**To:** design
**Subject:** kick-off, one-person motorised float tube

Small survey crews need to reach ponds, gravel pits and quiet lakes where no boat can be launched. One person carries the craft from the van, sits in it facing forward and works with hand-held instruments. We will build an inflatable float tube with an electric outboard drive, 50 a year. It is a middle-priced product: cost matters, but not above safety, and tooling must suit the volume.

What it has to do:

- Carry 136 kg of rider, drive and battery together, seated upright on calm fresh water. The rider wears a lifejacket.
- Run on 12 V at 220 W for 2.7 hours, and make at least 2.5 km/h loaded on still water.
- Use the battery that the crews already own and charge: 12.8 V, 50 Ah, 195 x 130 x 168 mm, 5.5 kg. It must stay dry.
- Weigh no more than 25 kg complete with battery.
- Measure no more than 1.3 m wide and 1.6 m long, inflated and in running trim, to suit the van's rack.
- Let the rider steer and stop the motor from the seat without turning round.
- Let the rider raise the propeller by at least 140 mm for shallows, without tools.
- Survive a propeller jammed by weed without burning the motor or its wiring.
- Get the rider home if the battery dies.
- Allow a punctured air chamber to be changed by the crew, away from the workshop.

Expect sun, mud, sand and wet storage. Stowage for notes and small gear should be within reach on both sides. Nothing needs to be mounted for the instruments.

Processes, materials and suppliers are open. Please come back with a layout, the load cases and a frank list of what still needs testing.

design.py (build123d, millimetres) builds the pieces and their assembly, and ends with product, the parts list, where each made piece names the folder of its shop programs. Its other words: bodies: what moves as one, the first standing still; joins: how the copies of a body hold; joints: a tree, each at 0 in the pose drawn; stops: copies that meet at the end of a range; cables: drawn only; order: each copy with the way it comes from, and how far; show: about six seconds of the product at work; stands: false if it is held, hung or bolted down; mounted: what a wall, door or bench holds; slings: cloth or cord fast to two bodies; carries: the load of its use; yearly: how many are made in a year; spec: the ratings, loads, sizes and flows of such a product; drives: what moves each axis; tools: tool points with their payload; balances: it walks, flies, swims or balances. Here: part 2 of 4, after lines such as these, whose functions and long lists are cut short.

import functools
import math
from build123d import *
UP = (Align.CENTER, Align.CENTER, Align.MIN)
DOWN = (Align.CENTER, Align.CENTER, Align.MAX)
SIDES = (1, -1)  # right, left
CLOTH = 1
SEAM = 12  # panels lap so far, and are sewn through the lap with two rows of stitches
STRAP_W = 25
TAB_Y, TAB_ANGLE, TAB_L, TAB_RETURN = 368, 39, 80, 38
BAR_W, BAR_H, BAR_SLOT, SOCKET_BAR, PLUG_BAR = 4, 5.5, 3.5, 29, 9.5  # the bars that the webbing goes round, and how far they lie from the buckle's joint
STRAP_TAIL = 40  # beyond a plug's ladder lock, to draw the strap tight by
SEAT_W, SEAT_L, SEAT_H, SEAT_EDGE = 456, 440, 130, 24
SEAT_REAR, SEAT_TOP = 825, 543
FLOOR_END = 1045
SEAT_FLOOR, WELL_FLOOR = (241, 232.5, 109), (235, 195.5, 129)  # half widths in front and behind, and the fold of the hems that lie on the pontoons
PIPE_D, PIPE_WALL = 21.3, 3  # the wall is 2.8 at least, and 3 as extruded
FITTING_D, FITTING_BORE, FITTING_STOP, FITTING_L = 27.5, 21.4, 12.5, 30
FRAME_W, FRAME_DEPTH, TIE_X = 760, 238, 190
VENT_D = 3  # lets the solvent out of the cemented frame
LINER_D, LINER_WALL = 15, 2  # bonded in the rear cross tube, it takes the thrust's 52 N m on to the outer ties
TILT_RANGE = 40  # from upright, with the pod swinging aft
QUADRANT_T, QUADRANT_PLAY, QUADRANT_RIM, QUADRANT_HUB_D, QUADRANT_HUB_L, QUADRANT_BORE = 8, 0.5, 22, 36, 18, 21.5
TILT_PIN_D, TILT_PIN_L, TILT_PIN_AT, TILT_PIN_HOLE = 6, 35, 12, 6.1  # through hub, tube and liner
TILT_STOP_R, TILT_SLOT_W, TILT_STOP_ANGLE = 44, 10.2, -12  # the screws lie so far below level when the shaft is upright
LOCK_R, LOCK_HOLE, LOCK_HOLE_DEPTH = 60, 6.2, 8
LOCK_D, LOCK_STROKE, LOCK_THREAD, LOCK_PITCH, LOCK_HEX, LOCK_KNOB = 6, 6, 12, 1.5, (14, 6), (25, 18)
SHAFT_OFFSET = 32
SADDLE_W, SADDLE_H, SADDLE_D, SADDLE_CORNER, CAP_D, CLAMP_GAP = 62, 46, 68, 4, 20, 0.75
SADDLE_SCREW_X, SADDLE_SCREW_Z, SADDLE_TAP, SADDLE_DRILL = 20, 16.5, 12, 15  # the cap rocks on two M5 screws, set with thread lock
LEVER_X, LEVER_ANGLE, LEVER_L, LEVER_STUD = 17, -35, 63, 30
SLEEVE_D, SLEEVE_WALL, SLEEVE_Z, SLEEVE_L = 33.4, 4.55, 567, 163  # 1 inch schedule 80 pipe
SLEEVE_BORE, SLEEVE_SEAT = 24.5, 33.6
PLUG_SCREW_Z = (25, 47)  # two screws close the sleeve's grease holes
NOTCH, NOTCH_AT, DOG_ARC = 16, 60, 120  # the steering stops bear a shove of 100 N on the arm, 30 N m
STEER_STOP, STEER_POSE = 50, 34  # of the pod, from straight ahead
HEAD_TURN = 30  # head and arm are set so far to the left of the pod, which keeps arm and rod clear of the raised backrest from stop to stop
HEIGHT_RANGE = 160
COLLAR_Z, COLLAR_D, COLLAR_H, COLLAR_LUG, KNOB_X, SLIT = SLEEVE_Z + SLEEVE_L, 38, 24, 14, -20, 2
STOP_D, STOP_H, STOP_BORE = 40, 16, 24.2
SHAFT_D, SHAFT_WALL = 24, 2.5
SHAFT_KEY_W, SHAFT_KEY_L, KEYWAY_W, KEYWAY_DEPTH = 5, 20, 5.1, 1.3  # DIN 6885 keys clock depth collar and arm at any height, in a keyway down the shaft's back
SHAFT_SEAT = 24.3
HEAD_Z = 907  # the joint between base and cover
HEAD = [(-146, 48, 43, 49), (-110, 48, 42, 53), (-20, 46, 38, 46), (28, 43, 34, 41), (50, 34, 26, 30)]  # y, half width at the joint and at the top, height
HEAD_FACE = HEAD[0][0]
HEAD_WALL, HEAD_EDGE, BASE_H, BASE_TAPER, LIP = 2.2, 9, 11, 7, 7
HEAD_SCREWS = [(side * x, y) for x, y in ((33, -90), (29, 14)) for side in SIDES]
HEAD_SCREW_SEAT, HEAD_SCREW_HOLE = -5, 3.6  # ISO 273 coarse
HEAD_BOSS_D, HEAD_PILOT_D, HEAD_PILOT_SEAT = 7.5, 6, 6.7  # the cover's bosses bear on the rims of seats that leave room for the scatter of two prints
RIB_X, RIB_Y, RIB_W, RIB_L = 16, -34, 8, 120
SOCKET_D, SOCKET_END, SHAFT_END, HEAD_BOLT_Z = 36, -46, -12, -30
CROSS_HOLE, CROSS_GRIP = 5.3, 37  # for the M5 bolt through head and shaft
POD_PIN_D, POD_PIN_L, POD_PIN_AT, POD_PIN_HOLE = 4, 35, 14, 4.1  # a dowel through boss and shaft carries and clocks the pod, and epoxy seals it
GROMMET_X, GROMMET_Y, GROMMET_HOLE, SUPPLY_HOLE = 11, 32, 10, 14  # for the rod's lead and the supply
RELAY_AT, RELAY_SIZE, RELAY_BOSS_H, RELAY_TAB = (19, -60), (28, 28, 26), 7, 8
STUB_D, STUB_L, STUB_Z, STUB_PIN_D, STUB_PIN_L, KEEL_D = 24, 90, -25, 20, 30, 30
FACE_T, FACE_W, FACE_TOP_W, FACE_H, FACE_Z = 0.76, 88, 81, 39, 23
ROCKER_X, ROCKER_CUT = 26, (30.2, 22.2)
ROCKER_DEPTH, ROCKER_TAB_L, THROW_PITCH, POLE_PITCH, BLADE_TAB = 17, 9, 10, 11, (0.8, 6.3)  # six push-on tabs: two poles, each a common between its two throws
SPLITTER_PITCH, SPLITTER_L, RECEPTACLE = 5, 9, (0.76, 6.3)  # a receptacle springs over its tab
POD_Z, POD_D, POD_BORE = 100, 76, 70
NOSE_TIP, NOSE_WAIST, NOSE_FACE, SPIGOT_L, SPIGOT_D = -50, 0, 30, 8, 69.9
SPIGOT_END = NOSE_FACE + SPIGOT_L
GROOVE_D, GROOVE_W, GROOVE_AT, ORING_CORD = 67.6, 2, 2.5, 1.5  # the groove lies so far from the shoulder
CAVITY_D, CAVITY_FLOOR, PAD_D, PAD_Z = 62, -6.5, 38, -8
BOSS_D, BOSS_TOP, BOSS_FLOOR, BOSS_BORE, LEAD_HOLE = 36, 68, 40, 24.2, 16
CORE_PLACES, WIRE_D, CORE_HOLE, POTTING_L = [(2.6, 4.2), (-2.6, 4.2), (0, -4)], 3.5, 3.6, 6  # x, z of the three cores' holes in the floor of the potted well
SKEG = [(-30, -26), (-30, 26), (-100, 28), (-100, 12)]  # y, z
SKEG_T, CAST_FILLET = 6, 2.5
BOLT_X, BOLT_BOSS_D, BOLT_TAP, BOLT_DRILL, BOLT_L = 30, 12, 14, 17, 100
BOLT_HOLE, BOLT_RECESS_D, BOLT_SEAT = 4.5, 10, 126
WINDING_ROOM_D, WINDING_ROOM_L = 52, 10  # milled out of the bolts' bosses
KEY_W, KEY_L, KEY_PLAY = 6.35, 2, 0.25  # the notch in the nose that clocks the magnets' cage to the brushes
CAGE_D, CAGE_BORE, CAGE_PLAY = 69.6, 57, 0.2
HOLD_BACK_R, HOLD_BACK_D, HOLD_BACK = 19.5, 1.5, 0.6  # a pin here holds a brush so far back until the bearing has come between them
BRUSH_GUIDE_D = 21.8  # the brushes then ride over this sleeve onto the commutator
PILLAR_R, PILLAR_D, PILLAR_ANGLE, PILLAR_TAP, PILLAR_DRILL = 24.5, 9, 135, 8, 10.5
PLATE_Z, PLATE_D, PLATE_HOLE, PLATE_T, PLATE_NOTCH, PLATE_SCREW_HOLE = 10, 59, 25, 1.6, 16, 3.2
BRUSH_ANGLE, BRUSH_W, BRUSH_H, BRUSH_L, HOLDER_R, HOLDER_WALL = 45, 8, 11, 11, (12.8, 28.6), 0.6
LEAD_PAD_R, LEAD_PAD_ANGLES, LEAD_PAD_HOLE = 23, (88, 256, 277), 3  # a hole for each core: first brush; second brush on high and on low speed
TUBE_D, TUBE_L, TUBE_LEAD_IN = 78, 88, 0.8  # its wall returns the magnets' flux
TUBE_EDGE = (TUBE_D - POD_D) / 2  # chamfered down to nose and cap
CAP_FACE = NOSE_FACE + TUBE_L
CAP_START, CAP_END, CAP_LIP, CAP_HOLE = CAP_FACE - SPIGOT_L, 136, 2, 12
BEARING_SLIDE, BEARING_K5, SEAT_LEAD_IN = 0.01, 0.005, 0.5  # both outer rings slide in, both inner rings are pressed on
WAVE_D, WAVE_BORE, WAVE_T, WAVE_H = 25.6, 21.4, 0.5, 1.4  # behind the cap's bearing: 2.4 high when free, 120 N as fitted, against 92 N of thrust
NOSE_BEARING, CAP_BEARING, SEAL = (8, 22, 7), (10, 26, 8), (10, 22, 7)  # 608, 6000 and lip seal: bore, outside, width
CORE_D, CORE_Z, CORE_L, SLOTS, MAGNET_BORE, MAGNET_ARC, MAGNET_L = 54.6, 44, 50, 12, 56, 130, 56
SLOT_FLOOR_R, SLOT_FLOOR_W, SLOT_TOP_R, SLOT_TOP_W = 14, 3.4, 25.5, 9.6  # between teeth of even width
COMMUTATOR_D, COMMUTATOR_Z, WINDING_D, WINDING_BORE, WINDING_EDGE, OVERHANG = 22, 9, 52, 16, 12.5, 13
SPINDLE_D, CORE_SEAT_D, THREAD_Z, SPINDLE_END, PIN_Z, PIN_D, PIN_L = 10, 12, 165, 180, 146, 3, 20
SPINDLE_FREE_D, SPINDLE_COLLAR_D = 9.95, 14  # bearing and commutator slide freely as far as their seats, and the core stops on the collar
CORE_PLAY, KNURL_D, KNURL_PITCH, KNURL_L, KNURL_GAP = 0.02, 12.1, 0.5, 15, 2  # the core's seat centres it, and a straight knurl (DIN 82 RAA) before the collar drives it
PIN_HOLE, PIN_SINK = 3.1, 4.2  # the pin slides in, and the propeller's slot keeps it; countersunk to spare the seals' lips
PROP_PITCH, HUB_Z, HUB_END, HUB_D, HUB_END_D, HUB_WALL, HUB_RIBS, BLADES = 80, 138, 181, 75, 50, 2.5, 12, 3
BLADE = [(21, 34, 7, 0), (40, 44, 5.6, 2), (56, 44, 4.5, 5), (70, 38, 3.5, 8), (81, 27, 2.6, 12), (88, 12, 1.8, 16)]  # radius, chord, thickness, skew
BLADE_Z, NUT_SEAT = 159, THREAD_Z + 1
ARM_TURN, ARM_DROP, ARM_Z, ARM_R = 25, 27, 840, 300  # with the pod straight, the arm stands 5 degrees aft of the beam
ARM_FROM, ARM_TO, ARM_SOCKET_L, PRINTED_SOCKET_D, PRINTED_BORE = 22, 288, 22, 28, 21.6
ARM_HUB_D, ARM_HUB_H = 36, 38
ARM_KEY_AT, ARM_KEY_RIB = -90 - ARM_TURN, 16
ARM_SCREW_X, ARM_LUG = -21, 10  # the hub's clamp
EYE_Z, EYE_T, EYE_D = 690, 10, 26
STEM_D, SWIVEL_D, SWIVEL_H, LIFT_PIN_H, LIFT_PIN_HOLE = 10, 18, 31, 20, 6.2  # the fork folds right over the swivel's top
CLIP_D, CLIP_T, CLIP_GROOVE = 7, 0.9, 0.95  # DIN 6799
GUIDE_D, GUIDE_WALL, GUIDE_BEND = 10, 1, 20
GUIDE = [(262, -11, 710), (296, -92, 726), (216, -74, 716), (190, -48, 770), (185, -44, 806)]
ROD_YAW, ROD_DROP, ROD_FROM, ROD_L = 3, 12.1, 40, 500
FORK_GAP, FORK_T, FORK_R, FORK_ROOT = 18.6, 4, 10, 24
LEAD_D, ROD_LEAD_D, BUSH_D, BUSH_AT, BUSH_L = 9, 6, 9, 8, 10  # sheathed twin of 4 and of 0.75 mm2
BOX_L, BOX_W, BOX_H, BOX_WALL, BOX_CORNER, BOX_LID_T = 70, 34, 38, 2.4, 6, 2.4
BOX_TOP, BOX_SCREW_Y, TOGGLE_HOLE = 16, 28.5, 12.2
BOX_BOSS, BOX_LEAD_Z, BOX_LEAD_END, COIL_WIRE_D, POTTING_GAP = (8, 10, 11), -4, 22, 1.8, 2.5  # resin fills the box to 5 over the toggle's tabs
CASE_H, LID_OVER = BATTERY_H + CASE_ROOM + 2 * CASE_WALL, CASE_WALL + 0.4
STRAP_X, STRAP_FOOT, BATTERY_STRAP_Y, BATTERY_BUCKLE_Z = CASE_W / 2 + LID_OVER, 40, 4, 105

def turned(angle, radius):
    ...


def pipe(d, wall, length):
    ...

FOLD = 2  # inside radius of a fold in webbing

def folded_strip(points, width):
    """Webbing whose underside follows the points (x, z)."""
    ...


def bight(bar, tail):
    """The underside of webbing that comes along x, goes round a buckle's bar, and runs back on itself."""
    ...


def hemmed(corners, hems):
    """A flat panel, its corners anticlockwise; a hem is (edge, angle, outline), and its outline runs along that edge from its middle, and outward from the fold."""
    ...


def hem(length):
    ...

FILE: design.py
def floor_pattern(start, end, sizes, *cross_hems):
    """A panel between the pontoons: its hems lie on their inner walls, and on the seat's cover."""
    (front, rear, angle), start, end = sizes, start + FOLD + CLOTH, end - FOLD - CLOTH
    sides = [(edge, angle, hem(end - start - SEAM)) for edge in (0, 2)]
    return [(-front, start), (front, start), (rear, end), (-rear, end)], sides + [(edge, 90, hem(SEAT_W - SEAM)) for edge in cross_hems]


SEAT_BOTTOM = floor_pattern(SEAT_REAR - SEAT_L + CLOTH, SEAT_REAR - CLOTH, SEAT_FLOOR, 1, 3)
WELL_BOTTOM = floor_pattern(SEAT_REAR, FLOOR_END, WELL_FLOOR, 1)


def make_seat_bottom():
    return hemmed(*SEAT_BOTTOM)


def make_well_floor():
    return hemmed(*WELL_BOTTOM)


def up_the_case(x, bar, tail, way):
    """A bight on the battery case's side, for webbing that runs up (1) or down (-1) it."""
    return [(x - way * z, way * along) for along, z in bight(way * bar, tail)]


BATTERY_STRAP = [(-STRAP_X - STRAP_FOOT, 0), (-STRAP_X, 0), (-STRAP_X, CASE_H), (STRAP_X, CASE_H), *up_the_case(STRAP_X, BATTERY_BUCKLE_Z + PLUG_BAR, STRAP_TAIL, -1)]
BATTERY_TAB = [*BATTERY_STRAP[:2], *up_the_case(-STRAP_X, BATTERY_BUCKLE_Z - SOCKET_BAR, TAB_RETURN, 1)]


def make_battery_strap():
    return folded_strip(BATTERY_STRAP, STRAP_W)


def make_battery_tab():
    return folded_strip(BATTERY_TAB, STRAP_W)


# ---------------------------------------------------------------- frame and mount

ALONG_X, ALONG_Y, AGAINST_Y = Rot(0, 90, 0), Rot(-90, 0, 0), Rot(90, 0, 0)  # where a piece's z then points


def slip_fitting(*turns):
    """A schedule 40 fitting with a socket in each of the directions (degrees from x)."""
    with BuildPart() as fitting:
        Sphere(FITTING_D / 2 - 0.6)
        places = [Rot(0, 0, turn) * ALONG_X for turn in turns]
        with Locations(*places):
            Cylinder(FITTING_D / 2 - 1.2, FITTING_STOP, align=UP)
            with Locations((0, 0, FITTING_STOP - 3)):
                Cylinder(FITTING_D / 2, FITTING_L - FITTING_STOP + 3, align=UP)
        Sphere(PIPE_D / 2 - PIPE_WALL + 0.5, mode=Mode.SUBTRACT)
        with Locations(*places):
            with Locations((0, 0, 2)):
                Cylinder(PIPE_D / 2 - PIPE_WALL, FITTING_L, align=UP, mode=Mode.SUBTRACT)
            with Locations((0, 0, FITTING_STOP)):
                Cylinder(FITTING_BORE / 2, FITTING_L, align=UP, mode=Mode.SUBTRACT)
    return fitting.part


MIDDLE_PIPE_L = 2 * TIE_X - 2 * FITTING_STOP
END_PIPE_L = FRAME_W / 2 - TIE_X - 2 * FITTING_STOP
TIE_L = FRAME_DEPTH - 2 * FITTING_STOP
LINER_L = FRAME_W - 2 * FITTING_STOP
SADDLE_SCREWS = [(side * SADDLE_SCREW_X, SADDLE_SCREW_Z) for side in SIDES]
LEVER_AT = (LEVER_X, -SADDLE_SCREW_Z)
QUADRANT_X = SADDLE_W / 2 + QUADRANT_PLAY
TILT_PIN_X = [side * (QUADRANT_X + TILT_PIN_AT) for side in SIDES]
QUADRANT_ANGLE = TILT_STOP_ANGLE + TILT_RANGE / 2
TILT_STOP_AT, LOCK_AT = turned(TILT_STOP_ANGLE, TILT_STOP_R), turned(QUADRANT_ANGLE, LOCK_R)  # y, z
QUADRANT_TIPS = [turned(-side * TILT_RANGE / 2, LOCK_R) for side in SIDES]  # the centres of its two rounded corners
QUADRANT_FLANK = TILT_RANGE / 2 + math.degrees(math.acos((QUADRANT_HUB_D - QUADRANT_RIM) / 2 / LOCK_R))  # the way that a straight side faces


def cross_drilled(d, wall, length, *holes):
    """A pipe with holes right through it: (diameter, height, turn from x)."""
    with BuildPart() as tube:
        add(pipe(d, wall, length))
        for hole, z, turn in holes:
            with Locations(Pos(0, 0, z) * Rot(0, 0, turn) * ALONG_X):
                Cylinder(hole / 2, 2 * d, mode=Mode.SUBTRACT)
    return tube.part


def make_middle_pipe():
    return cross_drilled(PIPE_D, PIPE_WALL, MIDDLE_PIPE_L, (VENT_D, MIDDLE_PIPE_L / 2, 0))


def tilt_pin_holes(length):
    return [(TILT_PIN_HOLE, length / 2 + x, 90) for x in TILT_PIN_X]


def make_tilt_tube():
    return cross_drilled(PIPE_D, PIPE_WALL, MIDDLE_PIPE_L, *tilt_pin_holes(MIDDLE_PIPE_L))


def make_end_pipe():
    return pipe(PIPE_D, PIPE_WALL, END_PIPE_L)


def make_frame_tie():
    return pipe(PIPE_D, PIPE_WALL, TIE_L)


def make_frame_liner():
    return cross_drilled(LINER_D, LINER_WALL, LINER_L, *tilt_pin_holes(LINER_L))


def make_tilt_quadrant():
    """Symmetric about x, so that it serves either side when turned over."""
    on_hub = turned(QUADRANT_FLANK, QUADRANT_HUB_D / 2)
    on_rim = tuple(Vector(QUADRANT_TIPS[-1]) + Vector(turned(QUADRANT_FLANK, QUADRANT_RIM / 2)))[:2]
    with BuildPart() as quadrant:
        with BuildSketch():
            with BuildLine():
                Line(on_hub, on_rim)
                RadiusArc(on_rim, turned(TILT_RANGE / 2, LOCK_R + QUADRANT_RIM / 2), QUADRANT_RIM / 2)
                mirror(about=Plane.XZ)
                CenterArc((0, 0), LOCK_R + QUADRANT_RIM / 2, -TILT_RANGE / 2, TILT_RANGE)
                CenterArc((0, 0), QUADRANT_HUB_D / 2, QUADRANT_FLANK, 360 - 2 * QUADRANT_FLANK)
            make_face()
            with BuildLine(mode=Mode.PRIVATE):
                slot = CenterArc((0, 0), TILT_STOP_R, -TILT_RANGE / 2, TILT_RANGE)
            SlotArc(slot, TILT_SLOT_W, mode=Mode.SUBTRACT)
            with Locations((LOCK_R, 0)):
                Circle(LOCK_THREAD / 2, mode=Mode.SUBTRACT)
        extrude(amount=QUADRANT_T)
        Cylinder(QUADRANT_HUB_D / 2, QUADRANT_HUB_L, align=UP)
        with Locations((0, 0, QUADRANT_HUB_L)):
            CounterSinkHole(QUADRANT_BORE / 2, QUADRANT_BORE / 2 + SEAT_LEAD_IN, counter_sink_angle=90)
        with Locations(Pos(0, 0, TILT_PIN_AT) * ALONG_Y):
            Cylinder(TILT_PIN_D / 2, 2 * QUADRANT_HUB_D, mode=Mode.SUBTRACT)
    return quadrant.part


def drilled(d, depth):
    """A drilled hole from z = 0 down, with its point."""
    with BuildPart() as hole:
        with BuildSketch(Plane.XZ):
            Polygon((0, 0), (0, -depth - 0.3 * d), (d / 2, -depth), (d / 2, 0), align=None)
        revolve(axis=Axis.Z)
    return hole.part


def tapped(d, core, thread_depth, drill_depth):
    return drilled(core, drill_depth) + Solid.make_cylinder(d / 2, thread_depth, Plane.XY.offset(-thread_depth))


def make_mount_saddle():
    with BuildPart() as saddle:
        with BuildSketch() as plan:
            with Locations((0, (CLAMP_GAP + SADDLE_D) / 2)):
                Rectangle(SADDLE_W, SADDLE_D - CLAMP_GAP)
            fillet(plan.vertices().group_by(Axis.Y)[-1], SADDLE_CORNER)
        extrude(amount=SADDLE_H / 2, both=True)
        with Locations((0, SHAFT_OFFSET, SADDLE_H / 2)):
            CounterSinkHole(SLEEVE_SEAT / 2, SLEEVE_SEAT / 2 + 0.5, counter_sink_angle=90)
        with Locations(ALONG_X):
            Cylinder(PIPE_D / 2, SADDLE_W, mode=Mode.SUBTRACT)
        for x, z in SADDLE_SCREWS:
            add(Pos(x, CLAMP_GAP, z) * AGAINST_Y * tapped(5, 4.2, SADDLE_TAP, SADDLE_DRILL), mode=Mode.SUBTRACT)
        add(Pos(LEVER_AT[0], CLAMP_GAP, LEVER_AT[1]) * AGAINST_Y * tapped(6, 5, SADDLE_TAP, SADDLE_DRILL), mode=Mode.SUBTRACT)
        for side in SIDES:
            add(Pos(side * SADDLE_W / 2, *TILT_STOP_AT) * Rot(0, side * 90, 0) * tapped(6, 5, SADDLE_TAP, SADDLE_DRILL), mode=Mode.SUBTRACT)
        add(Pos(-SADDLE_W / 2, *LOCK_AT) * Rot(0, -90, 0) * drilled(LOCK_HOLE, LOCK_HOLE_DEPTH), mode=Mode.SUBTRACT)
    return saddle.part


def make_mount_cap():
    with BuildPart() as cap:
        with Locations((0, -(CLAMP_GAP + CAP_D) / 2)):
            Box(SADDLE_W, CAP_D - CLAMP_GAP, SADDLE_H)
        with Locations(ALONG_X):
            Cylinder(PIPE_D / 2, SADDLE_W, mode=Mode.SUBTRACT)
        with Locations(*[Pos(x, 0, z) * AGAINST_Y for x, z in SADDLE_SCREWS]):
            Cylinder(5.5 / 2, CAP_D, align=UP, mode=Mode.SUBTRACT)
        with BuildSketch(Plane.XZ):
            with Locations(LEVER_AT):
                Circle(6.6 / 2)
        extrude(amount=CAP_D, mode=Mode.SUBTRACT)
    return cap.part


NOTCH_ARC = DOG_ARC + 2 * STEER_STOP


def make_shaft_sleeve():
    with BuildPart() as sleeve:
        add(pipe(SLEEVE_D, (SLEEVE_D - SLEEVE_BORE) / 2, SLEEVE_L))
        with BuildSketch(Plane.XZ.rotated((0, 0, NOTCH_AT - NOTCH_ARC / 2))):  # its ends are the steering stops
            with Locations((SLEEVE_BORE / 4, SLEEVE_L - NOTCH)):
                Rectangle(SLEEVE_D / 2, NOTCH, align=(Align.MIN, Align.MIN))
        revolve(axis=Axis.Z, revolution_arc=NOTCH_ARC, mode=Mode.SUBTRACT)
        with Locations(*[Pos(0, 0, z) * AGAINST_Y for z in PLUG_SCREW_Z]):
            Cylinder(2, SLEEVE_D, align=UP, mode=Mode.SUBTRACT)  # M4
    return sleeve.part


def on_keyway(z, turn):
    return Pos(0, 0, z) * Rot(0, 0, turn) * Pos(SHAFT_D / 2 - KEYWAY_DEPTH, 0)


def key_pocket():
    """Closed at both ends: the key goes in from the bore, and the shaft keeps it there."""
    with BuildPart() as pocket:
        Box(SHAFT_KEY_W + 0.1, KEYWAY_W, SHAFT_KEY_L + 0.3, align=(Align.MIN, Align.CENTER, Align.CENTER))
    return pocket.part


def make_depth_collar():
    with BuildPart() as collar:
        with BuildSketch():
            Circle(COLLAR_D / 2)
            with Locations((KNOB_X + 2, 0)):
                RectangleRounded(22, 2 * COLLAR_LUG, 2)
        extrude(amount=COLLAR_H)
        with BuildSketch(Plane.XZ.rotated((0, 0, NOTCH_AT + HEAD_TURN - DOG_ARC / 2))):  # the dog between the steering stops
            with Locations((SHAFT_D / 2 + 0.3, 1 - NOTCH)):
                Rectangle(SLEEVE_WALL, NOTCH - 1, align=(Align.MIN, Align.MIN))
        revolve(axis=Axis.Z, revolution_arc=DOG_ARC)
        Cylinder(STOP_BORE / 2, COLLAR_H, align=UP, mode=Mode.SUBTRACT)
        chamfer(collar.edges().filter_by(GeomType.CIRCLE).filter_by(lambda e: abs(e.radius - STOP_BORE / 2) < 0.01).group_by(Axis.Z)[-1], 0.6)
        with Locations((KNOB_X, 0, COLLAR_H / 2)):
            Box(COLLAR_D / 2 + 2, SLIT, COLLAR_H, mode=Mode.SUBTRACT)
            with Locations(ALONG_Y):
                Cylinder(3.3, 2 * COLLAR_LUG, mode=Mode.SUBTRACT)
        with BuildSketch(Plane.XZ.offset(-COLLAR_LUG)):
            with Locations((KNOB_X, COLLAR_H / 2)):
                RegularPolygon(5.15, 6, major_radius=False)  # keeps the M6 nut from turning
        extrude(amount=5.2, mode=Mode.SUBTRACT)
        add(on_keyway(COLLAR_H / 2, 90) * key_pocket(), mode=Mode.SUBTRACT)
    return collar.part


def make_stop_collar():
    with BuildPart() as collar:
        add(pipe(STOP_D, (STOP_D - STOP_BORE) / 2, STOP_H))
        chamfer(collar.edges().filter_by(GeomType.CIRCLE).group_by(Axis.Z)[-1], 0.6)
        with Locations(Pos(0, 0, STOP_H / 2) * ALONG_Y):
            Cylinder(3, STOP_D, align=UP, mode=Mode.SUBTRACT)  # M6
    return collar.part


# ---------------------------------------------------------------- motor shaft and head

SHAFT_Z = POD_Z + BOSS_FLOOR
SHAFT_L = HEAD_Z + SHAFT_END - SHAFT_Z
SHAFT_HOLE_Z = HEAD_Z + HEAD_BOLT_Z - SHAFT_Z
RELAY_SCREW = (RELAY_AT[0], RELAY_AT[1] - RELAY_SIZE[1] / 2 - RELAY_TAB)
SHAFT_HOLES = [(CROSS_HOLE, SHAFT_HOLE_Z, 0), (POD_PIN_HOLE, POD_PIN_AT, HEAD_TURN)]
KEYWAY_END = COLLAR_Z - HEIGHT_RANGE - SHAFT_Z  # the middle of its round end; above, it runs out at the shaft's top


def make_motor_shaft():
    with BuildPart() as shaft:
        add(cross_drilled(SHAFT_D, SHAFT_WALL, SHAFT_L, *SHAFT_HOLES))
        with BuildSketch(Plane.XZ.offset(-SHAFT_D / 2)):
            with Locations((0, (KEYWAY_END + SHAFT_L) / 2)):
                SlotCenterToCenter(SHAFT_L - KEYWAY_END, KEYWAY_W, rotation=90)
        extrude(amount=KEYWAY_DEPTH, mode=Mode.SUBTRACT)
    return shaft.part


def head_form(upper, grow=0):
    """The cover, or the base below it; with a negative grow, the room inside."""
    with BuildPart() as form:
        for k, (y, half, top_half, height) in enumerate(HEAD):
            far_half, far_z, edge = (top_half, height + grow, HEAD_EDGE) if upper else (half - BASE_TAPER, -BASE_H - grow, 6)
            with BuildSketch(Plane.XZ.offset(-y - grow * ((k == len(HEAD) - 1) - (k == 0)))) as section:
                corners = [(half + grow, 0), (far_half + grow, far_z), (-far_half - grow, far_z), (-half - grow, 0)]
                Polygon(*(corners if upper else corners[::-1]), align=None)
                fillet([v for v in section.vertices() if abs(v.Y) > 1], edge + grow)
        loft()
    return form.part


def rocker_cutouts(play=0.2):
    with BuildSketch() as cutouts:
        with Locations(*[(side * ROCKER_X, 0) for side in SIDES]):
            Rectangle(ROCKER_CUT[1] + 0.2, ROCKER_CUT[0] + play)
    return cutouts.sketch


def make_head_cover():
    with BuildPart() as ribs:
        with BuildSketch(Plane.XY.offset(20)):
            with Locations(*[(side * RIB_X, RIB_Y) for side in SIDES]):
                SlotOverall(RIB_L, RIB_W, rotation=90)
        extrude(amount=50)
        add(head_form(True, 2), mode=Mode.INTERSECT)
    with BuildPart() as bosses:
        with Locations(*HEAD_SCREWS):
            Cylinder(HEAD_BOSS_D / 2, 60, align=UP)
        add(head_form(True, -1), mode=Mode.INTERSECT)
    with BuildPart() as cover:
        add(head_form(True))
        add(ribs.part)
        add(head_form(True, -HEAD_WALL), mode=Mode.SUBTRACT)
        add(bosses.part)
        with Locations(*[(x, y, -2) for x, y in HEAD_SCREWS]):
            Cylinder(HEAD_PILOT_D / 2, 2, align=UP)  # pilots in the base
            Cylinder(1.15, 15, align=UP, mode=Mode.SUBTRACT)
        with BuildSketch(Plane.XZ.offset(-HEAD_FACE)):
            with Locations((0, FACE_Z)):
                add(rocker_cutouts())
        extrude(amount=-2 * HEAD_WALL, mode=Mode.SUBTRACT)
    return cover.part


def make_head_base():
    floor = HEAD_WALL - BASE_H
    with BuildPart() as base:
        add(head_form(False))
        with BuildSketch(Plane.XY.offset(-5)):
            with Locations((0, HEAD_FACE)):
                RectangleRounded(2 * HEAD[0][1] + 2, 2 * LIP, 4)  # lip under the switches
        extrude(amount=5)
        with BuildSketch(Plane.XZ):  # keel that carries the stub handle
            with Locations((0, STUB_Z)):
                Circle(KEEL_D / 2)
                Rectangle(KEEL_D - 6, -STUB_Z - 4, align=(Align.CENTER, Align.MIN))
        extrude(amount=-HEAD_FACE)
        with Locations((0, 0, SOCKET_END)):
            Cylinder(SOCKET_D / 2, -SOCKET_END - 4, align=UP)
        with Locations(Pos(0, 0, HEAD_BOLT_Z) * ALONG_X):
            Cylinder(6, CROSS_GRIP)
        add(head_form(False, -HEAD_WALL), mode=Mode.SUBTRACT)
        with Locations(*[(x, y, floor - 1) for x, y in HEAD_SCREWS]):
            Cylinder(5, 1 - floor, align=UP)
        with Locations(*[(x, y, 0) for x, y in HEAD_SCREWS]):
            CounterBoreHole(HEAD_SCREW_HOLE / 2, HEAD_PILOT_SEAT / 2, 2.2)
            with Locations((0, 0, HEAD_SCREW_SEAT)):
                Cylinder(3.1, BASE_H, align=DOWN, mode=Mode.SUBTRACT)
        with Locations(Pos(0, HEAD_FACE, STUB_Z) * ALONG_Y):
            CounterSinkHole(STUB_PIN_D / 2 + 0.15, STUB_PIN_D / 2 + 0.7, 0.1, 90)
            Cylinder(STUB_PIN_D / 2 + 0.15, -HEAD_FACE - SOCKET_D / 2 - 4, align=UP, mode=Mode.SUBTRACT)
        with Locations(Pos(0, 0, SOCKET_END) * Rot(180, 0, 0)):
            CounterSinkHole(SHAFT_SEAT / 2, SHAFT_SEAT / 2 + 0.8, SHAFT_END - SOCKET_END, 90)
        Cylinder(SHAFT_D / 2 - SHAFT_WALL, -SOCKET_END, align=DOWN, mode=Mode.SUBTRACT)
        with Locations(Pos(0, 0, HEAD_BOLT_Z) * ALONG_X):
            Cylinder(CROSS_HOLE / 2, CROSS_GRIP, mode=Mode.SUBTRACT)
        for side, hole in zip(SIDES, (SUPPLY_HOLE, GROMMET_HOLE)):
            with Locations((side * GROMMET_X, GROMMET_Y)):
                Cylinder(hole / 2, 2 * BASE_H, align=DOWN, mode=Mode.SUBTRACT)
        with Locations((*RELAY_SCREW, floor + RELAY_BOSS_H)):
            Cylinder(3.5, RELAY_BOSS_H + 1, align=DOWN)
            Cylinder(1.15, RELAY_BOSS_H, align=DOWN, mode=Mode.SUBTRACT)
    return base.part


def make_switch_plate():
    with BuildPart() as plate:
        with BuildSketch() as outline:
            Polygon((FACE_W / 2, -FACE_H / 2), (FACE_TOP_W / 2, FACE_H / 2), (-FACE_TOP_W / 2, FACE_H / 2), (-FACE_W / 2, -FACE_H / 2), align=None)
            fillet(outline.vertices(), 3)
            add(rocker_cutouts(1.4), mode=Mode.SUBTRACT)  # lets the snap wedges pass
        extrude(amount=FACE_T)
    return plate.part


def make_stub_handle():
    with BuildPart() as stub:
        Cylinder(STUB_D / 2, STUB_L, align=UP)
        chamfer(stub.edges().group_by(Axis.Z)[-1], 2)
        Cylinder(STUB_PIN_D / 2, STUB_PIN_L, align=DOWN)
        chamfer(stub.edges().group_by(Axis.Z)[0], 1)
    return stub.part


def make_rocker_housing():
    with BuildPart() as housing:
        with BuildSketch():
            RectangleRounded(32, 25, 1)
        extrude(amount=2.2)
        Box(ROCKER_CUT[0] - 0.3, ROCKER_CUT[1] - 0.3, ROCKER_DEPTH, align=DOWN)
        with BuildSketch(Plane.XZ):  # snap wedges
            end = ROCKER_CUT[0] / 2 - 0.2
            Polygon((end, -2.9), (end, -11), (end + 0.8, -3.4), align=None)
            mirror(about=Plane.YZ)
        extrude(amount=5, both=True)
        with Locations((0, 0, -2.8)):
            Box(ROCKER_CUT[0] - 2.3, ROCKER_CUT[1] - 1.7, 10, align=UP, mode=Mode.SUBTRACT)
        with Locations(Pos(0, 0, 1.1) * AGAINST_Y):
            Cylinder(0.65, ROCKER_CUT[1] - 0.8, mode=Mode.SUBTRACT)
        with Locations((0, 0, -ROCKER_DEPTH)):
            with GridLocations(THROW_PITCH, POLE_PITCH, 3, 2):
                Box(*BLADE_TAB, ROCKER_TAB_L, align=DOWN)
    return housing.part

def make_tab_splitter():
    """Goes on a tab whose tip is at the origin, and offers two."""
    with BuildPart() as splitter:
        Box(BLADE_TAB[0] + 1.2, BLADE_TAB[1] + 1.2, ROCKER_TAB_L - 2, align=UP)
        Box(*RECEPTACLE, ROCKER_TAB_L, align=UP, mode=Mode.SUBTRACT)
        Box(SPLITTER_PITCH + BLADE_TAB[0], BLADE_TAB[1] + 1.2, BLADE_TAB[0], align=DOWN)
        with GridLocations(SPLITTER_PITCH, 0, 2, 1):
            Box(*BLADE_TAB, SPLITTER_L, align=DOWN)
    return splitter.part


def make_rocker():
    half = ROCKER_CUT[0] / 2 - 1.3
    with BuildPart() as rocker:
        with BuildSketch(Plane.XZ):
            Circle(half)
            Polygon((0, 1.8), (-half, 4), (-half, -2), (half, -2), (half, 4), align=None, mode=Mode.INTERSECT)
        extrude(amount=ROCKER_CUT[1] / 2 - 1, both=True)
        with Locations(AGAINST_Y):
            Cylinder(0.6, ROCKER_CUT[1] - 0.9)
    return rocker.part


def make_grommet(hole, lead):
    with BuildPart() as grommet:
        Cylinder(hole / 2, HEAD_WALL, align=UP)
        with Locations((0, 0, -0.75), (0, 0, HEAD_WALL + 0.75)):
            Cylinder(hole / 2 + 1.5, 1.5)
        Hole(lead / 2 + 0.1, 10)
    return grommet.part


def make_relay():
    """Lies on the head's floor, with its tabs towards +y."""
    _, length, height = RELAY_SIZE
    with BuildPart() as relay:
        Box(*RELAY_SIZE, align=UP)
        fillet(relay.edges().filter_by(Axis.Y), 1.5)
        with BuildSketch(Plane.XY.offset(RELAY_BOSS_H)):  # bracket
            with Locations((0, -length / 2 - RELAY_TAB)):
                Circle(4)
                Rectangle(8, RELAY_TAB, align=(Align.CENTER, Align.MIN))
                Circle(1.6, mode=Mode.SUBTRACT)
        extrude(amount=1.2)
        with BuildSketch(Plane.XZ.offset(-length / 2)):
            with Locations((0, height / 2)):
                with GridLocations(0, 17, 1, 2):
                    Rectangle(9.5, 1.2)  # contact
                with GridLocations(17, 0, 2, 1):
                    Rectangle(0.8, 6.3)  # coil
        extrude(amount=-12)
    return relay.part


def make_cable_tie(bundle):
    """3.6 x 140, closed round a lead along z, with its head towards +x."""
    with BuildPart() as tie:
        add(Pos(0, 0, 1.3) * pipe(bundle + 2.4, 1.2, 3.6))
        with Locations((bundle / 2 + 0.4, 0)):
            Box(4.6, 6.4, 6.2, align=(Align.MIN, Align.CENTER, Align.MIN))
    return tie.part


def make_arm_tie():
    """3.6 x 140, closed round the arm and the lead that lies against it towards +x."""
    with BuildPart() as tie:
        with BuildSketch():
            with BuildLine():
                r, lead = PIPE_D / 2, ROD_LEAD_D / 2 + 0.3
                lean = math.degrees(math.acos((r - lead) / (r + lead)))
                on_arm = CenterArc((0, 0), r, lean, 360 - 2 * lean)
                on_lead = CenterArc((r + lead, 0), lead, -lean, 2 * lean)
                Line(on_arm @ 1, on_lead @ 0)
                Line(on_lead @ 1, on_arm @ 0)
            inside = make_face()
            offset(amount=1.2)
            with Locations((-PIPE_D / 2, 0)):
                Rectangle(5, 6.4, align=(Align.MAX, Align.CENTER))
            add(inside, mode=Mode.SUBTRACT)
        extrude(amount=1.8, both=True)
    return tie.part


# ---------------------------------------------------------------- pod

BOLTS = [(side * BOLT_X, 0) for side in SIDES]
PILLARS = [turned(PILLAR_ANGLE + turn, PILLAR_R) for turn in (0, 180)]
LEAD_PADS = [turned(angle, LEAD_PAD_R) for angle in LEAD_PAD_ANGLES]
BEARING_RELIEF = (16, 3)  # behind the nose bearing: diameter, depth
NOSE_SEAT_D, CORE_HOLE_END = NOSE_BEARING[1] + BEARING_SLIDE, CAVITY_D / 2 - 2.5


def nose_casting(face, boss_top):
    """The nose's outside, with the shaft's boss and the skeg."""
    with BuildPart() as casting:
        with BuildSketch(Plane.XZ):
            with BuildLine():
                EllipticalCenterArc((0, NOSE_WAIST), POD_D / 2, NOSE_WAIST - NOSE_TIP, start_angle=270, arc_size=90)
                Polyline((POD_D / 2, NOSE_WAIST), (POD_D / 2, face), (0, face), (0, NOSE_TIP))
            make_face()
        revolve(axis=Axis.Z)
        with Locations(ALONG_Y):
            Cylinder(BOSS_D / 2, boss_top, align=UP)
        for y in (SKEG[0][0], SKEG[2][0]):
            front, rear = sorted(z for at, z in SKEG if at == y)
            with BuildSketch(Plane.XZ.offset(-y)):
                with Locations((0, (front + rear) / 2)):
                    SlotOverall(rear - front, SKEG_T, rotation=90)
        loft()
        fillet([e for e in casting.edges().filter_by(GeomType.BSPLINE) if 25 < abs((e @ 0.5).Y) < 40], CAST_FILLET)  # roots of boss and skeg
    return casting.part


def nose_cavity(top, pillar_top):
    """The cored room, round the bosses for the bolts and the pillars for the brush plate."""
    with BuildPart() as cavity:
        for start, end in ((CAVITY_FLOOR, pillar_top), (pillar_top, top)):
            with BuildSketch(Plane.XY.offset(start)):
                Circle(CAVITY_D / 2)
                with Locations(*BOLTS):
                    Circle(BOLT_BOSS_D / 2, mode=Mode.SUBTRACT)
                if end == pillar_top:
                    with PolarLocations(PILLAR_R + 5, 2, PILLAR_ANGLE):
                        SlotCenterToCenter(10, PILLAR_D, mode=Mode.SUBTRACT)
                fillet([v for v in vertices() if abs(math.hypot(v.X, v.Y) - CAVITY_D / 2) < 0.01], CAST_FILLET)
            extrude(amount=end - start)
        fillet(cavity.edges().group_by(Axis.Z)[0], CAST_FILLET - 0.5)
    return cavity.part


def spigot_profile():
    """(radius, distance from the shoulder) along a spigot, with its O-ring groove and lead-in."""
    r, root = SPIGOT_D / 2, GROOVE_D / 2
    return [(r, 0), (r, GROOVE_AT), (root, GROOVE_AT), (root, GROOVE_AT + GROOVE_W), (r, GROOVE_AT + GROOVE_W), (r, SPIGOT_L - 0.5), (r - 0.5, SPIGOT_L)]


def make_nose_housing():
    with BuildPart() as nose:
        add(nose_casting(NOSE_FACE, BOSS_TOP))
        with BuildSketch(Plane.XZ):
            Polygon((0, NOSE_FACE), *[(r, NOSE_FACE + z) for r, z in spigot_profile()], (0, SPIGOT_END), align=None)
        revolve(axis=Axis.Z)
        add(nose_cavity(SPIGOT_END, PLATE_Z), mode=Mode.SUBTRACT)
        with Locations((0, 0, PAD_Z)):
            Cylinder(PAD_D / 2, PLATE_Z - PAD_Z, align=UP, mode=Mode.SUBTRACT)
            CounterBoreHole(BEARING_RELIEF[0] / 2, NOSE_SEAT_D / 2, NOSE_BEARING[2], NOSE_BEARING[2] + BEARING_RELIEF[1])
            Cone(NOSE_SEAT_D / 2, NOSE_SEAT_D / 2 + SEAT_LEAD_IN, SEAT_LEAD_IN, align=DOWN, mode=Mode.SUBTRACT)
        with Locations((0, 0, SPIGOT_END)):
            Cylinder(WINDING_ROOM_D / 2, WINDING_ROOM_L, align=DOWN, mode=Mode.SUBTRACT)
            Box(KEY_W, POD_D, KEY_L, align=(Align.CENTER, Align.MAX, Align.MAX), mode=Mode.SUBTRACT)
        with Locations(Pos(0, BOSS_TOP) * ALONG_Y):
            CounterBoreHole(LEAD_HOLE / 2, BOSS_BORE / 2, BOSS_TOP - BOSS_FLOOR, BOSS_TOP - BOSS_FLOOR + POTTING_L)
            Cone(BOSS_BORE / 2, BOSS_BORE / 2 + SEAT_LEAD_IN, SEAT_LEAD_IN, align=DOWN, mode=Mode.SUBTRACT)
        with Locations(*[Pos(x, BOSS_FLOOR, z) * ALONG_Y for x, z in CORE_PLACES]):
            Cylinder(CORE_HOLE / 2, BOSS_FLOOR - CORE_HOLE_END, align=DOWN, mode=Mode.SUBTRACT)
        with Locations(Pos(0, BOSS_FLOOR + POD_PIN_AT) * ALONG_X):
            Cylinder(POD_PIN_D / 2, POD_D, mode=Mode.SUBTRACT)
        for x, y in BOLTS:
            add(Pos(x, y, SPIGOT_END) * tapped(4, 3.3, BOLT_TAP, BOLT_DRILL), mode=Mode.SUBTRACT)
        for x, y in PILLARS:
            add(Pos(x, y, PLATE_Z) * tapped(3, 2.5, PILLAR_TAP, PILLAR_DRILL), mode=Mode.SUBTRACT)
    return nose.part


def make_magnet_tube():
    with BuildPart() as tube:
        add(pipe(TUBE_D, (TUBE_D - POD_BORE) / 2, TUBE_L))
        chamfer(tube.edges().filter_by(GeomType.CIRCLE).group_by(SortBy.RADIUS)[-1], TUBE_EDGE)
        chamfer(tube.edges().filter_by(GeomType.CIRCLE).filter_by(lambda e: e.radius < POD_D / 2 - 1), TUBE_LEAD_IN)  # lead-ins for the O-rings
    return tube.part


def end_cap_bore():
    """(radius, z) along the bore: bearing seat, seal seat and the shaft's way out."""
    seat, seals, shoulder = (CAP_BEARING[1] + BEARING_SLIDE) / 2, SEAL[1] / 2, CAP_START + CAP_BEARING[2] + WAVE_H
    return [(seat + 0.5, CAP_START), (seat, CAP_START + 0.5), (seat, shoulder), (seals + 0.3, shoulder), (seals, shoulder + 0.6), (seals, CAP_END - CAP_LIP), (CAP_HOLE / 2, CAP_END - CAP_LIP), (CAP_HOLE / 2, CAP_END)]


def make_end_cap():
    with BuildPart() as cap:
        with BuildSketch(Plane.XZ):
            Polygon(*end_cap_bore(), (POD_D / 2 - 1, CAP_END), (POD_D / 2, CAP_END - 1), (POD_D / 2, CAP_FACE), *[(r, CAP_FACE - z) for r, z in spigot_profile()], align=None)
        revolve(axis=Axis.Z)
        with Locations(*[(x, y, CAP_END) for x, y in BOLTS]):
            CounterBoreHole(BOLT_HOLE / 2, BOLT_RECESS_D / 2, CAP_END - BOLT_SEAT)
    return cap.part


SPINDLE_START = PAD_Z - NOSE_BEARING[2]
THREAD_RELIEF = (6.2, 2)  # diameter, width
SPINDLE_EDGE, SHOULDER_EDGE, PRESS = 0.7, 0.4, 0.03
KNURL_Z = CORE_Z + CORE_L - KNURL_GAP - KNURL_L
BRUSH_GUIDE_L, WINDOW_ARC = COMMUTATOR_Z - PAD_Z - 0.5, MAGNET_ARC + 0.8
SPINDLE_STEPS = [(NOSE_BEARING[0] + BEARING_K5, SPINDLE_START, PAD_Z), (SPINDLE_FREE_D, PAD_Z, COMMUTATOR_Z), (SPINDLE_D, COMMUTATOR_Z, CORE_Z),
                 (CORE_SEAT_D - CORE_PLAY, CORE_Z, CORE_Z + CORE_L), (SPINDLE_COLLAR_D, CORE_Z + CORE_L, CAP_START),
                 (CAP_BEARING[0] + BEARING_K5, CAP_START, CAP_START + CAP_BEARING[2]), (SPINDLE_FREE_D, CAP_START + CAP_BEARING[2], THREAD_Z),
                 (THREAD_RELIEF[0], THREAD_Z, THREAD_Z + THREAD_RELIEF[1]), (8, THREAD_Z + THREAD_RELIEF[1], SPINDLE_END)]  # diameter, from, to; the last is M8


def make_armature_shaft():
    with BuildPart() as shaft:
        for d, start, end in SPINDLE_STEPS:
            with Locations((0, 0, start)):
                Cylinder(d / 2, end - start, align=UP)
        with Locations((0, 0, KNURL_Z)):
            Cylinder(KNURL_D / 2, KNURL_L, align=UP)  # over the knurl's crests
        for edge, places in ((SPINDLE_EDGE, (SPINDLE_START, THREAD_Z, SPINDLE_END)), (SHOULDER_EDGE, (PAD_Z, CORE_Z))):
            rounds = shaft.edges().filter_by(GeomType.CIRCLE)
            chamfer([rounds.filter_by_position(Axis.Z, z - 0.01, z + 0.01).sort_by(SortBy.RADIUS)[-1] for z in places], edge)
        with Locations(*[Pos(side * SPINDLE_D / 2, 0, PIN_Z) * Rot(0, side * 90, 0) for side in SIDES]):
            CounterSinkHole(PIN_HOLE / 2, PIN_SINK / 2, SPINDLE_D, 90)
    return shaft.part


def make_magnet():
    with BuildPart() as magnet:
        with BuildSketch(Plane.XZ):
            with Locations((MAGNET_BORE / 2, 0)):
                Rectangle((POD_BORE - MAGNET_BORE) / 2 - 0.05, MAGNET_L, align=(Align.MIN, Align.CENTER))
        revolve(axis=Axis.Z, revolution_arc=MAGNET_ARC)
    return magnet.part


def make_magnet_cage():
    """Spaces the magnets while they are glued into the tube, and guides the through-bolts; its one key lets it into the nose one way only."""
    with BuildPart() as cage:
        with Locations((0, 0, SPIGOT_END + CAGE_PLAY)):
            add(pipe(CAGE_D, (CAGE_D - CAGE_BORE) / 2, CAP_START - SPIGOT_END - 2 * CAGE_PLAY))
        for side in SIDES:
            with BuildSketch(Plane.XZ.rotated((0, 0, side * 90 - WINDOW_ARC / 2))):
                with Locations((CAGE_BORE / 4, CORE_Z + CORE_L / 2)):
                    Rectangle(CAGE_D / 2, MAGNET_L + 2 * CAGE_PLAY, align=(Align.MIN, Align.CENTER))
            revolve(axis=Axis.Z, revolution_arc=WINDOW_ARC, mode=Mode.SUBTRACT)
        with BuildSketch(Plane.XY.offset(SPIGOT_END)):
            SlotCenterToCenter(2 * BOLT_X, BOLT_HOLE + CAGE_PLAY)
        extrude(amount=TUBE_L, mode=Mode.SUBTRACT)
        with BuildSketch(Plane.XY.offset(SPIGOT_END + CAGE_PLAY)):  # key
            Circle(CAGE_D / 2)
            Circle(CAVITY_D / 2, mode=Mode.SUBTRACT)
            Rectangle(KEY_W - KEY_PLAY, CAGE_D, align=(Align.CENTER, Align.MAX), mode=Mode.INTERSECT)
        extrude(amount=-KEY_L)
    return cage.part


def make_brush_guide():
    return pipe(BRUSH_GUIDE_D, (BRUSH_GUIDE_D - SPINDLE_D) / 2, BRUSH_GUIDE_L)


def winding_slots():
    with BuildSketch() as slots:
        with PolarLocations(0, SLOTS):
            Polygon((SLOT_FLOOR_R, -SLOT_FLOOR_W / 2), (SLOT_TOP_R, -SLOT_TOP_W / 2), (SLOT_TOP_R, SLOT_TOP_W / 2), (SLOT_FLOOR_R, SLOT_FLOOR_W / 2), align=None)
    return slots.sketch


def make_armature_core():
    with BuildPart() as core:
        with BuildSketch():
            Circle(CORE_D / 2)
            Circle(CORE_SEAT_D / 2, mode=Mode.SUBTRACT)
            add(winding_slots(), mode=Mode.SUBTRACT)
            with PolarLocations(25, SLOTS):
                Rectangle(6, 2.2, mode=Mode.SUBTRACT)
        extrude(amount=CORE_L)
    return core.part


def make_armature_winding():
    with BuildPart() as winding:
        for z in (-OVERHANG, CORE_L):
            with Locations((0, 0, z)):
                add(pipe(WINDING_D, (WINDING_D - WINDING_BORE) / 2, OVERHANG))
        fillet([group.sort_by(SortBy.LENGTH)[-1] for group in winding.edges().filter_by(GeomType.CIRCLE).group_by(Axis.Z)[::3]], WINDING_EDGE)
        with BuildSketch():
            add(winding_slots())
        extrude(amount=CORE_L)
    return winding.part


def make_commutator():
    length = CORE_Z - OVERHANG - COMMUTATOR_Z
    with BuildPart() as commutator:
        Cylinder(COMMUTATOR_D / 2, length, align=UP)
        chamfer(commutator.edges().group_by(Axis.Z)[0], 1)
        with Locations((0, 0, length)):
            Cylinder(COMMUTATOR_D / 2 + 2.5, 4, align=DOWN)  # risers
        Cylinder((SPINDLE_D - PRESS) / 2, length, align=UP, mode=Mode.SUBTRACT)
        with PolarLocations(COMMUTATOR_D / 2 + 1, SLOTS):
            Box(4, 0.6, length, align=UP, mode=Mode.SUBTRACT)
    return commutator.part


HOLDER_PINS = [(r, side * (BRUSH_W / 2 - 0.3)) for r in (16.5, 24.5) for side in SIDES]
HOLDER_PIN_HOLE = 1.7


def make_brush_plate():
    with BuildPart() as plate:
        with BuildSketch():
            Circle(PLATE_D / 2)
            Circle(PLATE_HOLE / 2, mode=Mode.SUBTRACT)
            with Locations(*BOLTS):
                Circle(PLATE_NOTCH / 2, mode=Mode.SUBTRACT)
            with Locations(*PILLARS):
                Circle(PLATE_SCREW_HOLE / 2, mode=Mode.SUBTRACT)
            with Locations(*LEAD_PADS):
                Circle(LEAD_PAD_HOLE / 2, mode=Mode.SUBTRACT)
            with PolarLocations(0, 2, BRUSH_ANGLE), Locations(*HOLDER_PINS):
                Circle(HOLDER_PIN_HOLE / 2, mode=Mode.SUBTRACT)
        extrude(amount=PLATE_T)
    return plate.part


def make_brush_holder():
    inner, outer = HOLDER_R
    with BuildPart() as holder:
        with Locations(((inner + outer) / 2, 0)):
            Box(outer - inner, BRUSH_W + 0.1 + 2 * HOLDER_WALL, BRUSH_H + 0.1 + 2 * HOLDER_WALL, align=UP)
            with Locations((-HOLDER_WALL, 0, HOLDER_WALL)):
                Box(outer - inner, BRUSH_W + 0.1, BRUSH_H + 0.1, align=UP, mode=Mode.SUBTRACT)
        with Locations(*HOLDER_PINS):
            Cylinder(HOLDER_PIN_HOLE / 2 - 0.05, PLATE_T + 1, align=DOWN)
        with Locations((HOLD_BACK_R, 0, BRUSH_H)):
            Cylinder(HOLD_BACK_D / 2, BRUSH_H, align=UP, mode=Mode.SUBTRACT)
    return holder.part


def make_brush():
    with BuildPart() as brush:
        with Locations((COMMUTATOR_D / 2 + BRUSH_L, 0, HOLDER_WALL + 0.05)):
            Box(BRUSH_L + 2, BRUSH_W, BRUSH_H, align=(Align.MAX, Align.CENTER, Align.MIN))
        with Locations(Pos(COMMUTATOR_D / 2 + BRUSH_L, 0, HOLDER_WALL + BRUSH_H / 2) * ALONG_X):
            Cylinder(SPRING_D / 2 - SPRING_WIRE - 0.1, 1.5, align=UP)  # seats the spring
        Cylinder(COMMUTATOR_D / 2 + 0.02, 2 * BRUSH_H, align=UP, mode=Mode.SUBTRACT)
        with Locations((HOLD_BACK_R - HOLD_BACK, 0, BRUSH_H - 3)):
            Cylinder(HOLD_BACK_D / 2, BRUSH_H, align=UP, mode=Mode.SUBTRACT)
    return brush.part


SPRING_D, SPRING_WIRE, SPRING_COILS, SPRING_FREE = 6, 0.5, 5, 14
SPRING_L = HOLDER_R[1] - HOLDER_WALL - COMMUTATOR_D / 2 - BRUSH_L


def make_brush_spring():
    return pipe(SPRING_D, SPRING_WIRE, SPRING_L)


def bearing_ring(size, inner):
    bore, outside, width = size
    return pipe(bore + 0.32 * (outside - bore), 0.16 * (outside - bore), width) if inner else pipe(outside, 0.33 * (outside - bore), width)


def make_lip_seal():
    bore, outside, width = SEAL
    r, h = bore / 2, (outside - bore) / 2
    ring = [(0.93, 0), (1, 0.1), (1, 0.9), (0.93, 1), (0.76, 1), (0.72, 0.95), (0.72, 0.28)]
    lip = [(0.3, 0.28), (0.25, 0.42), (0.3, 0.56), (0.3, 0.76), (0.36, 0.8), (0.36, 0.88), (0.3, 0.95), (0.23, 0.95), (0, 0.72), (0.205, 0.28), (0.22, 0)]
    with BuildPart() as seal:
        with BuildSketch(Plane.XZ):
            Polygon(*[(r + a * h, b * width) for a, b in ring], *[(r + a * width, b * width) for a, b in lip], align=None)
        revolve(axis=Axis.Z)
    return seal.part


def make_wave_washer():
    wave = (WAVE_H - WAVE_T) / 2
    rims = [Edge.make_spline([(*turned(angle, d / 2), wave + turned(3 * angle, wave)[0]) for angle in range(0, 360, 10)], periodic=True) for d in (WAVE_BORE, WAVE_D)]
    with BuildPart() as washer:
        extrude(Face.make_surface_from_curves(*rims), amount=WAVE_T, dir=(0, 0, 1))
    return washer.part


def make_lead_potting():
    """Fills the well over the cores' holes, and keeps water that gets into the hollow shaft out of the pod."""
    with BuildPart() as potting:
        with BuildSketch():
            Circle(LEAD_HOLE / 2)
            with Locations(*CORE_PLACES):
                Circle(WIRE_D / 2, mode=Mode.SUBTRACT)
        extrude(amount=POTTING_L)
    return potting.part


def make_o_ring():
    with BuildPart() as ring:
        Torus((67 + ORING_CORD) / 2, ORING_CORD / 2)
    return ring.part


def make_propeller():
    with BuildPart() as blade:
        for radius, chord, thickness, skew in BLADE:
            pitch_angle = math.degrees(math.atan(PROP_PITCH / (2 * math.pi * max(radius, 30))))
            with BuildSketch(Plane.YZ.offset(radius)):
                with BuildLine(Location((-skew, BLADE_Z - skew * math.tan(math.radians(pitch_angle))), pitch_angle)):
                    ThreePointArc((-chord / 2, 0.6), (0, 0.3 * thickness + 0.4), (chord / 2, 0.6))
                    Line((chord / 2, 0.6), (chord / 2, -0.6))
                    ThreePointArc((chord / 2, -0.6), (0, 0.4 - 0.7 * thickness), (-chord / 2, -0.6))
                    Line((-chord / 2, -0.6), (-chord / 2, 0.6))
                make_face()
        loft()
    web = NUT_SEAT - 3
    with BuildPart() as propeller:
        with BuildSketch(Plane.XZ):
            with BuildLine():
                Polyline((HUB_END_D / 2, HUB_END), (0, HUB_END), (0, HUB_Z), (HUB_D / 2, HUB_Z))
                TangentArc((HUB_D / 2, HUB_Z), (HUB_END_D / 2, HUB_END), tangent=(0, 1))
            make_face()
        revolve(axis=Axis.Z)
        with PolarLocations(0, BLADES, 90):
            add(blade.part)
        with BuildSketch(Plane.XZ):  # the hollow that faces the pod
            Polygon((0, HUB_Z), (HUB_D / 2 - HUB_WALL, HUB_Z), (HUB_D / 2 - HUB_WALL - 0.6, PIN_Z), (HUB_D / 2 - HUB_WALL - 4.5, web), (0, web), align=None)
        revolve(axis=Axis.Z, mode=Mode.SUBTRACT)
        with BuildSketch(Plane.XY.offset(PIN_Z - 3)):
            Circle(PIN_L / 2 + 3)
        extrude(amount=web - PIN_Z + 3)
        with PolarLocations(0, HUB_RIBS, 15):
            with BuildPart(mode=Mode.PRIVATE) as rib:
                with BuildSketch(Plane.XZ):
                    Polygon((PIN_L / 2 + 2, PIN_Z), (HUB_D / 2 - 2, PIN_Z), (HUB_D / 2 - 6, web), (PIN_L / 2 + 2, web), align=None)
                extrude(amount=0.75, both=True)
            add(rib.part)
        with Locations((0, 0, HUB_END)):
            CounterBoreHole(SPINDLE_D / 2 + 0.15, 14, HUB_END - NUT_SEAT)
        with BuildSketch(Plane.YZ):  # slot for the drive pin
            with Locations((0, PIN_Z + PIN_D / 2 - 5)):
                SlotOverall(10, PIN_D + 0.3, rotation=90)
        extrude(amount=PIN_L / 2 + 0.4, both=True, mode=Mode.SUBTRACT)
    return propeller.part


# ---------------------------------------------------------------- steering arm and push rod

ARM_AXIS = Pos(0, 0, ARM_Z) * Rot(0, 90 + ARM_DROP, 0)
GUIDE_IN = 16  # the guide tube's length in its socket
BOX_Y = -ROD_FROM - ROD_L - BOX_L / 2
BOX_BOTTOM = BOX_TOP - BOX_H
BOX_SCREWS = [(0, side * BOX_SCREW_Y) for side in SIDES]
LEAD_WAY = Pos(0, 1 - ROD_FROM) * Rot(-50, 0, 0)  # where the switch lead leaves the fork


def guide_start():
    return Plane(GUIDE[0], z_dir=Vector(GUIDE[1]) - Vector(GUIDE[0])).location


def make_arm_hub():
    with BuildPart() as hub:
        with BuildSketch(Plane.XY.offset(ARM_Z)):
            Circle(ARM_HUB_D / 2)
            with Locations((ARM_SCREW_X + 3, 0)):
                RectangleRounded(18, 2 * ARM_LUG, 1)
            with Locations(turned(ARM_KEY_AT, SHAFT_D / 2 + 1)):
                Circle(ARM_KEY_RIB / 2)
        extrude(amount=ARM_HUB_H / 2, both=True)
        with Locations(ARM_AXIS):
            Cylinder(PRINTED_SOCKET_D / 2, ARM_FROM + ARM_SOCKET_L, align=UP)
        with Locations(ARM_AXIS * Pos(0, 0, ARM_FROM + ARM_SOCKET_L)):
            CounterSinkHole(PRINTED_BORE / 2, PRINTED_BORE / 2 + 0.6, ARM_SOCKET_L, 90)
        with Locations(Pos(0, 0, ARM_Z - ARM_HUB_H / 2) * Rot(180, 0, 0)):
            Cylinder(STOP_BORE / 2, 2 * ARM_HUB_H, mode=Mode.SUBTRACT)
            Cone(STOP_BORE / 2, STOP_BORE / 2 + 0.6, 0.6, align=DOWN, mode=Mode.SUBTRACT)
        with Locations((ARM_SCREW_X, 0, ARM_Z)):
            Box(ARM_HUB_D / 2 + 2, SLIT, ARM_HUB_H, mode=Mode.SUBTRACT)
            with Locations(ALONG_Y):
                Cylinder(5.5 / 2, 2 * ARM_LUG, mode=Mode.SUBTRACT)
        add(on_keyway(ARM_Z, ARM_KEY_AT) * key_pocket(), mode=Mode.SUBTRACT)
    return hub.part


def make_steering_arm():
    return pipe(PIPE_D, PIPE_WALL, ARM_TO - ARM_FROM)


def make_arm_end():
    with BuildPart() as end:
        with Locations(ARM_AXIS * Pos(0, 0, ARM_TO - ARM_SOCKET_L)):
            Cylinder(PRINTED_SOCKET_D / 2, ARM_SOCKET_L + 12, align=UP)
        with BuildSketch(Plane.XY.offset(EYE_Z)):
            with Locations((ARM_R - 17, 0)):
                SlotCenterToCenter(34, EYE_D)
        extrude(amount=EYE_T)
        with Locations(guide_start() * Pos(0, 0, -8)):
            Cylinder(GUIDE_D / 2 + 3, GUIDE_IN + 8, align=UP)
        with Locations(ARM_AXIS * Pos(0, 0, ARM_TO - ARM_SOCKET_L) * Rot(180, 0, 0)):
            Cylinder(PRINTED_BORE / 2, ARM_SOCKET_L, align=DOWN, mode=Mode.SUBTRACT)
            Cone(PRINTED_BORE / 2, PRINTED_BORE / 2 + 0.6, 0.6, align=DOWN, mode=Mode.SUBTRACT)
        with Locations(guide_start()):
            Cylinder(GUIDE_D / 2 + 0.15, GUIDE_IN, align=UP, mode=Mode.SUBTRACT)
        with Locations((ARM_R, 0, EYE_Z + EYE_T)):
            CounterSinkHole(STEM_D / 2 + 0.15, STEM_D / 2 + 0.6, EYE_T, 90)
    return end.part


def make_guide_tube():
    with BuildPart() as tube:
        with BuildLine():
            FilletPolyline(*GUIDE, radius=GUIDE_BEND)
        with BuildSketch(Plane(guide_start())):
            Circle(GUIDE_D / 2)
            Circle(GUIDE_D / 2 - GUIDE_WALL, mode=Mode.SUBTRACT)
        sweep()
    return tube.part


def make_guide_cap():
    with BuildPart() as cap:
        with Locations((0, 0, 2)):
            Cylinder(GUIDE_D / 2 + 2, 20, align=DOWN)
        fillet(cap.edges().group_by(Axis.Z)[-1], 2)
        Cylinder(GUIDE_D / 2 - 0.15, 20, align=DOWN, mode=Mode.SUBTRACT)
    return cap.part


CLIP_Z = -EYE_T - 0.4  # the upper edge of the E-clip's groove
STEM_L = EYE_T + 3.6


def make_rod_swivel():
    with BuildPart() as swivel:
        Cylinder(SWIVEL_D / 2, SWIVEL_H, align=UP)
        Cylinder(STEM_D / 2, STEM_L, align=DOWN)
        chamfer(swivel.edges().group_by(Axis.Z)[0], 0.5)
        chamfer(swivel.edges().group_by(Axis.Z)[-1], 1)
        with Locations((0, 0, CLIP_Z - CLIP_GROOVE)):
            add(pipe(STEM_D, (STEM_D - CLIP_D) / 2, CLIP_GROOVE), mode=Mode.SUBTRACT)
        with Locations(Pos(0, 0, LIFT_PIN_H) * ALONG_X):
            Cylinder(LIFT_PIN_HOLE / 2, SWIVEL_D, mode=Mode.SUBTRACT)
    return swivel.part


def make_rod_fork():
    width = FORK_GAP + 2 * FORK_T
    with BuildPart() as fork:
        with BuildSketch(Plane.YZ):
            with Locations((-FORK_ROOT / 2 - 2, 0)):
                SlotCenterToCenter(FORK_ROOT + 4, 2 * FORK_R)
        extrude(amount=width / 2, both=True)
        with Locations(Pos(0, -FORK_ROOT) * AGAINST_Y):
            Cylinder(PRINTED_SOCKET_D / 2 + 0.5, ROD_FROM + ARM_SOCKET_L - FORK_ROOT, align=UP)
        Box(FORK_GAP, 2 * FORK_ROOT, 4 * FORK_R, mode=Mode.SUBTRACT)
        with Locations(ALONG_X):
            Cylinder(LIFT_PIN_HOLE / 2, width, mode=Mode.SUBTRACT)
        with Locations(Pos(0, -ROD_FROM - ARM_SOCKET_L) * AGAINST_Y):
            CounterSinkHole(PRINTED_BORE / 2, PRINTED_BORE / 2 + 0.6, ARM_SOCKET_L, 90)
            Cylinder(PIPE_D / 2 - PIPE_WALL, ARM_SOCKET_L + 10, align=DOWN, mode=Mode.SUBTRACT)
        with Locations(LEAD_WAY):
            Cylinder(BUSH_D / 2, 40, align=UP, mode=Mode.SUBTRACT)
    return fork.part


def make_lead_bush():
    return pipe(BUSH_D + 0.4, (BUSH_D + 0.4 - ROD_LEAD_D) / 2, BUSH_L)


def make_push_rod():
    return pipe(PIPE_D, PIPE_WALL, ROD_L)


def make_switch_box():
    with BuildPart() as box:
        with BuildSketch(Plane.XY.offset(BOX_BOTTOM)):
            RectangleRounded(BOX_W, BOX_L, BOX_CORNER)
        extrude(amount=BOX_H)
        fillet(box.edges().group_by(Axis.Z)[-1], 3.5)
        with Locations(Pos(0, BOX_L / 2 - 2) * ALONG_Y):
            Cylinder(PRINTED_SOCKET_D / 2 - 1, ARM_SOCKET_L + 2, align=UP)
        with BuildSketch(Plane.XY.offset(BOX_BOTTOM)):
            RectangleRounded(BOX_W - 2 * BOX_WALL, BOX_L - 2 * BOX_WALL, BOX_CORNER - BOX_WALL)
        extrude(amount=BOX_H - BOX_WALL, mode=Mode.SUBTRACT)
        with Locations(*[(x, y, BOX_BOTTOM) for x, y in BOX_SCREWS]):
            Box(*BOX_BOSS, align=UP)
            Cylinder(1.15, 9, align=UP, mode=Mode.SUBTRACT)
        with Locations(Pos(0, BOX_L / 2 + ARM_SOCKET_L) * ALONG_Y):
            CounterSinkHole(PRINTED_BORE / 2, PRINTED_BORE / 2 + 0.6, ARM_SOCKET_L, 90)
        with Locations(Pos(0, BOX_L / 2, BOX_LEAD_Z) * ALONG_Y):
            Cylinder(ROD_LEAD_D / 2 + 0.1, 3 * BOX_WALL, mode=Mode.SUBTRACT)  # the lead closes this hole against the resin
        with Locations((0, 0, BOX_TOP)):
            Hole(TOGGLE_HOLE / 2, 2 * BOX_WALL)
    return box.part
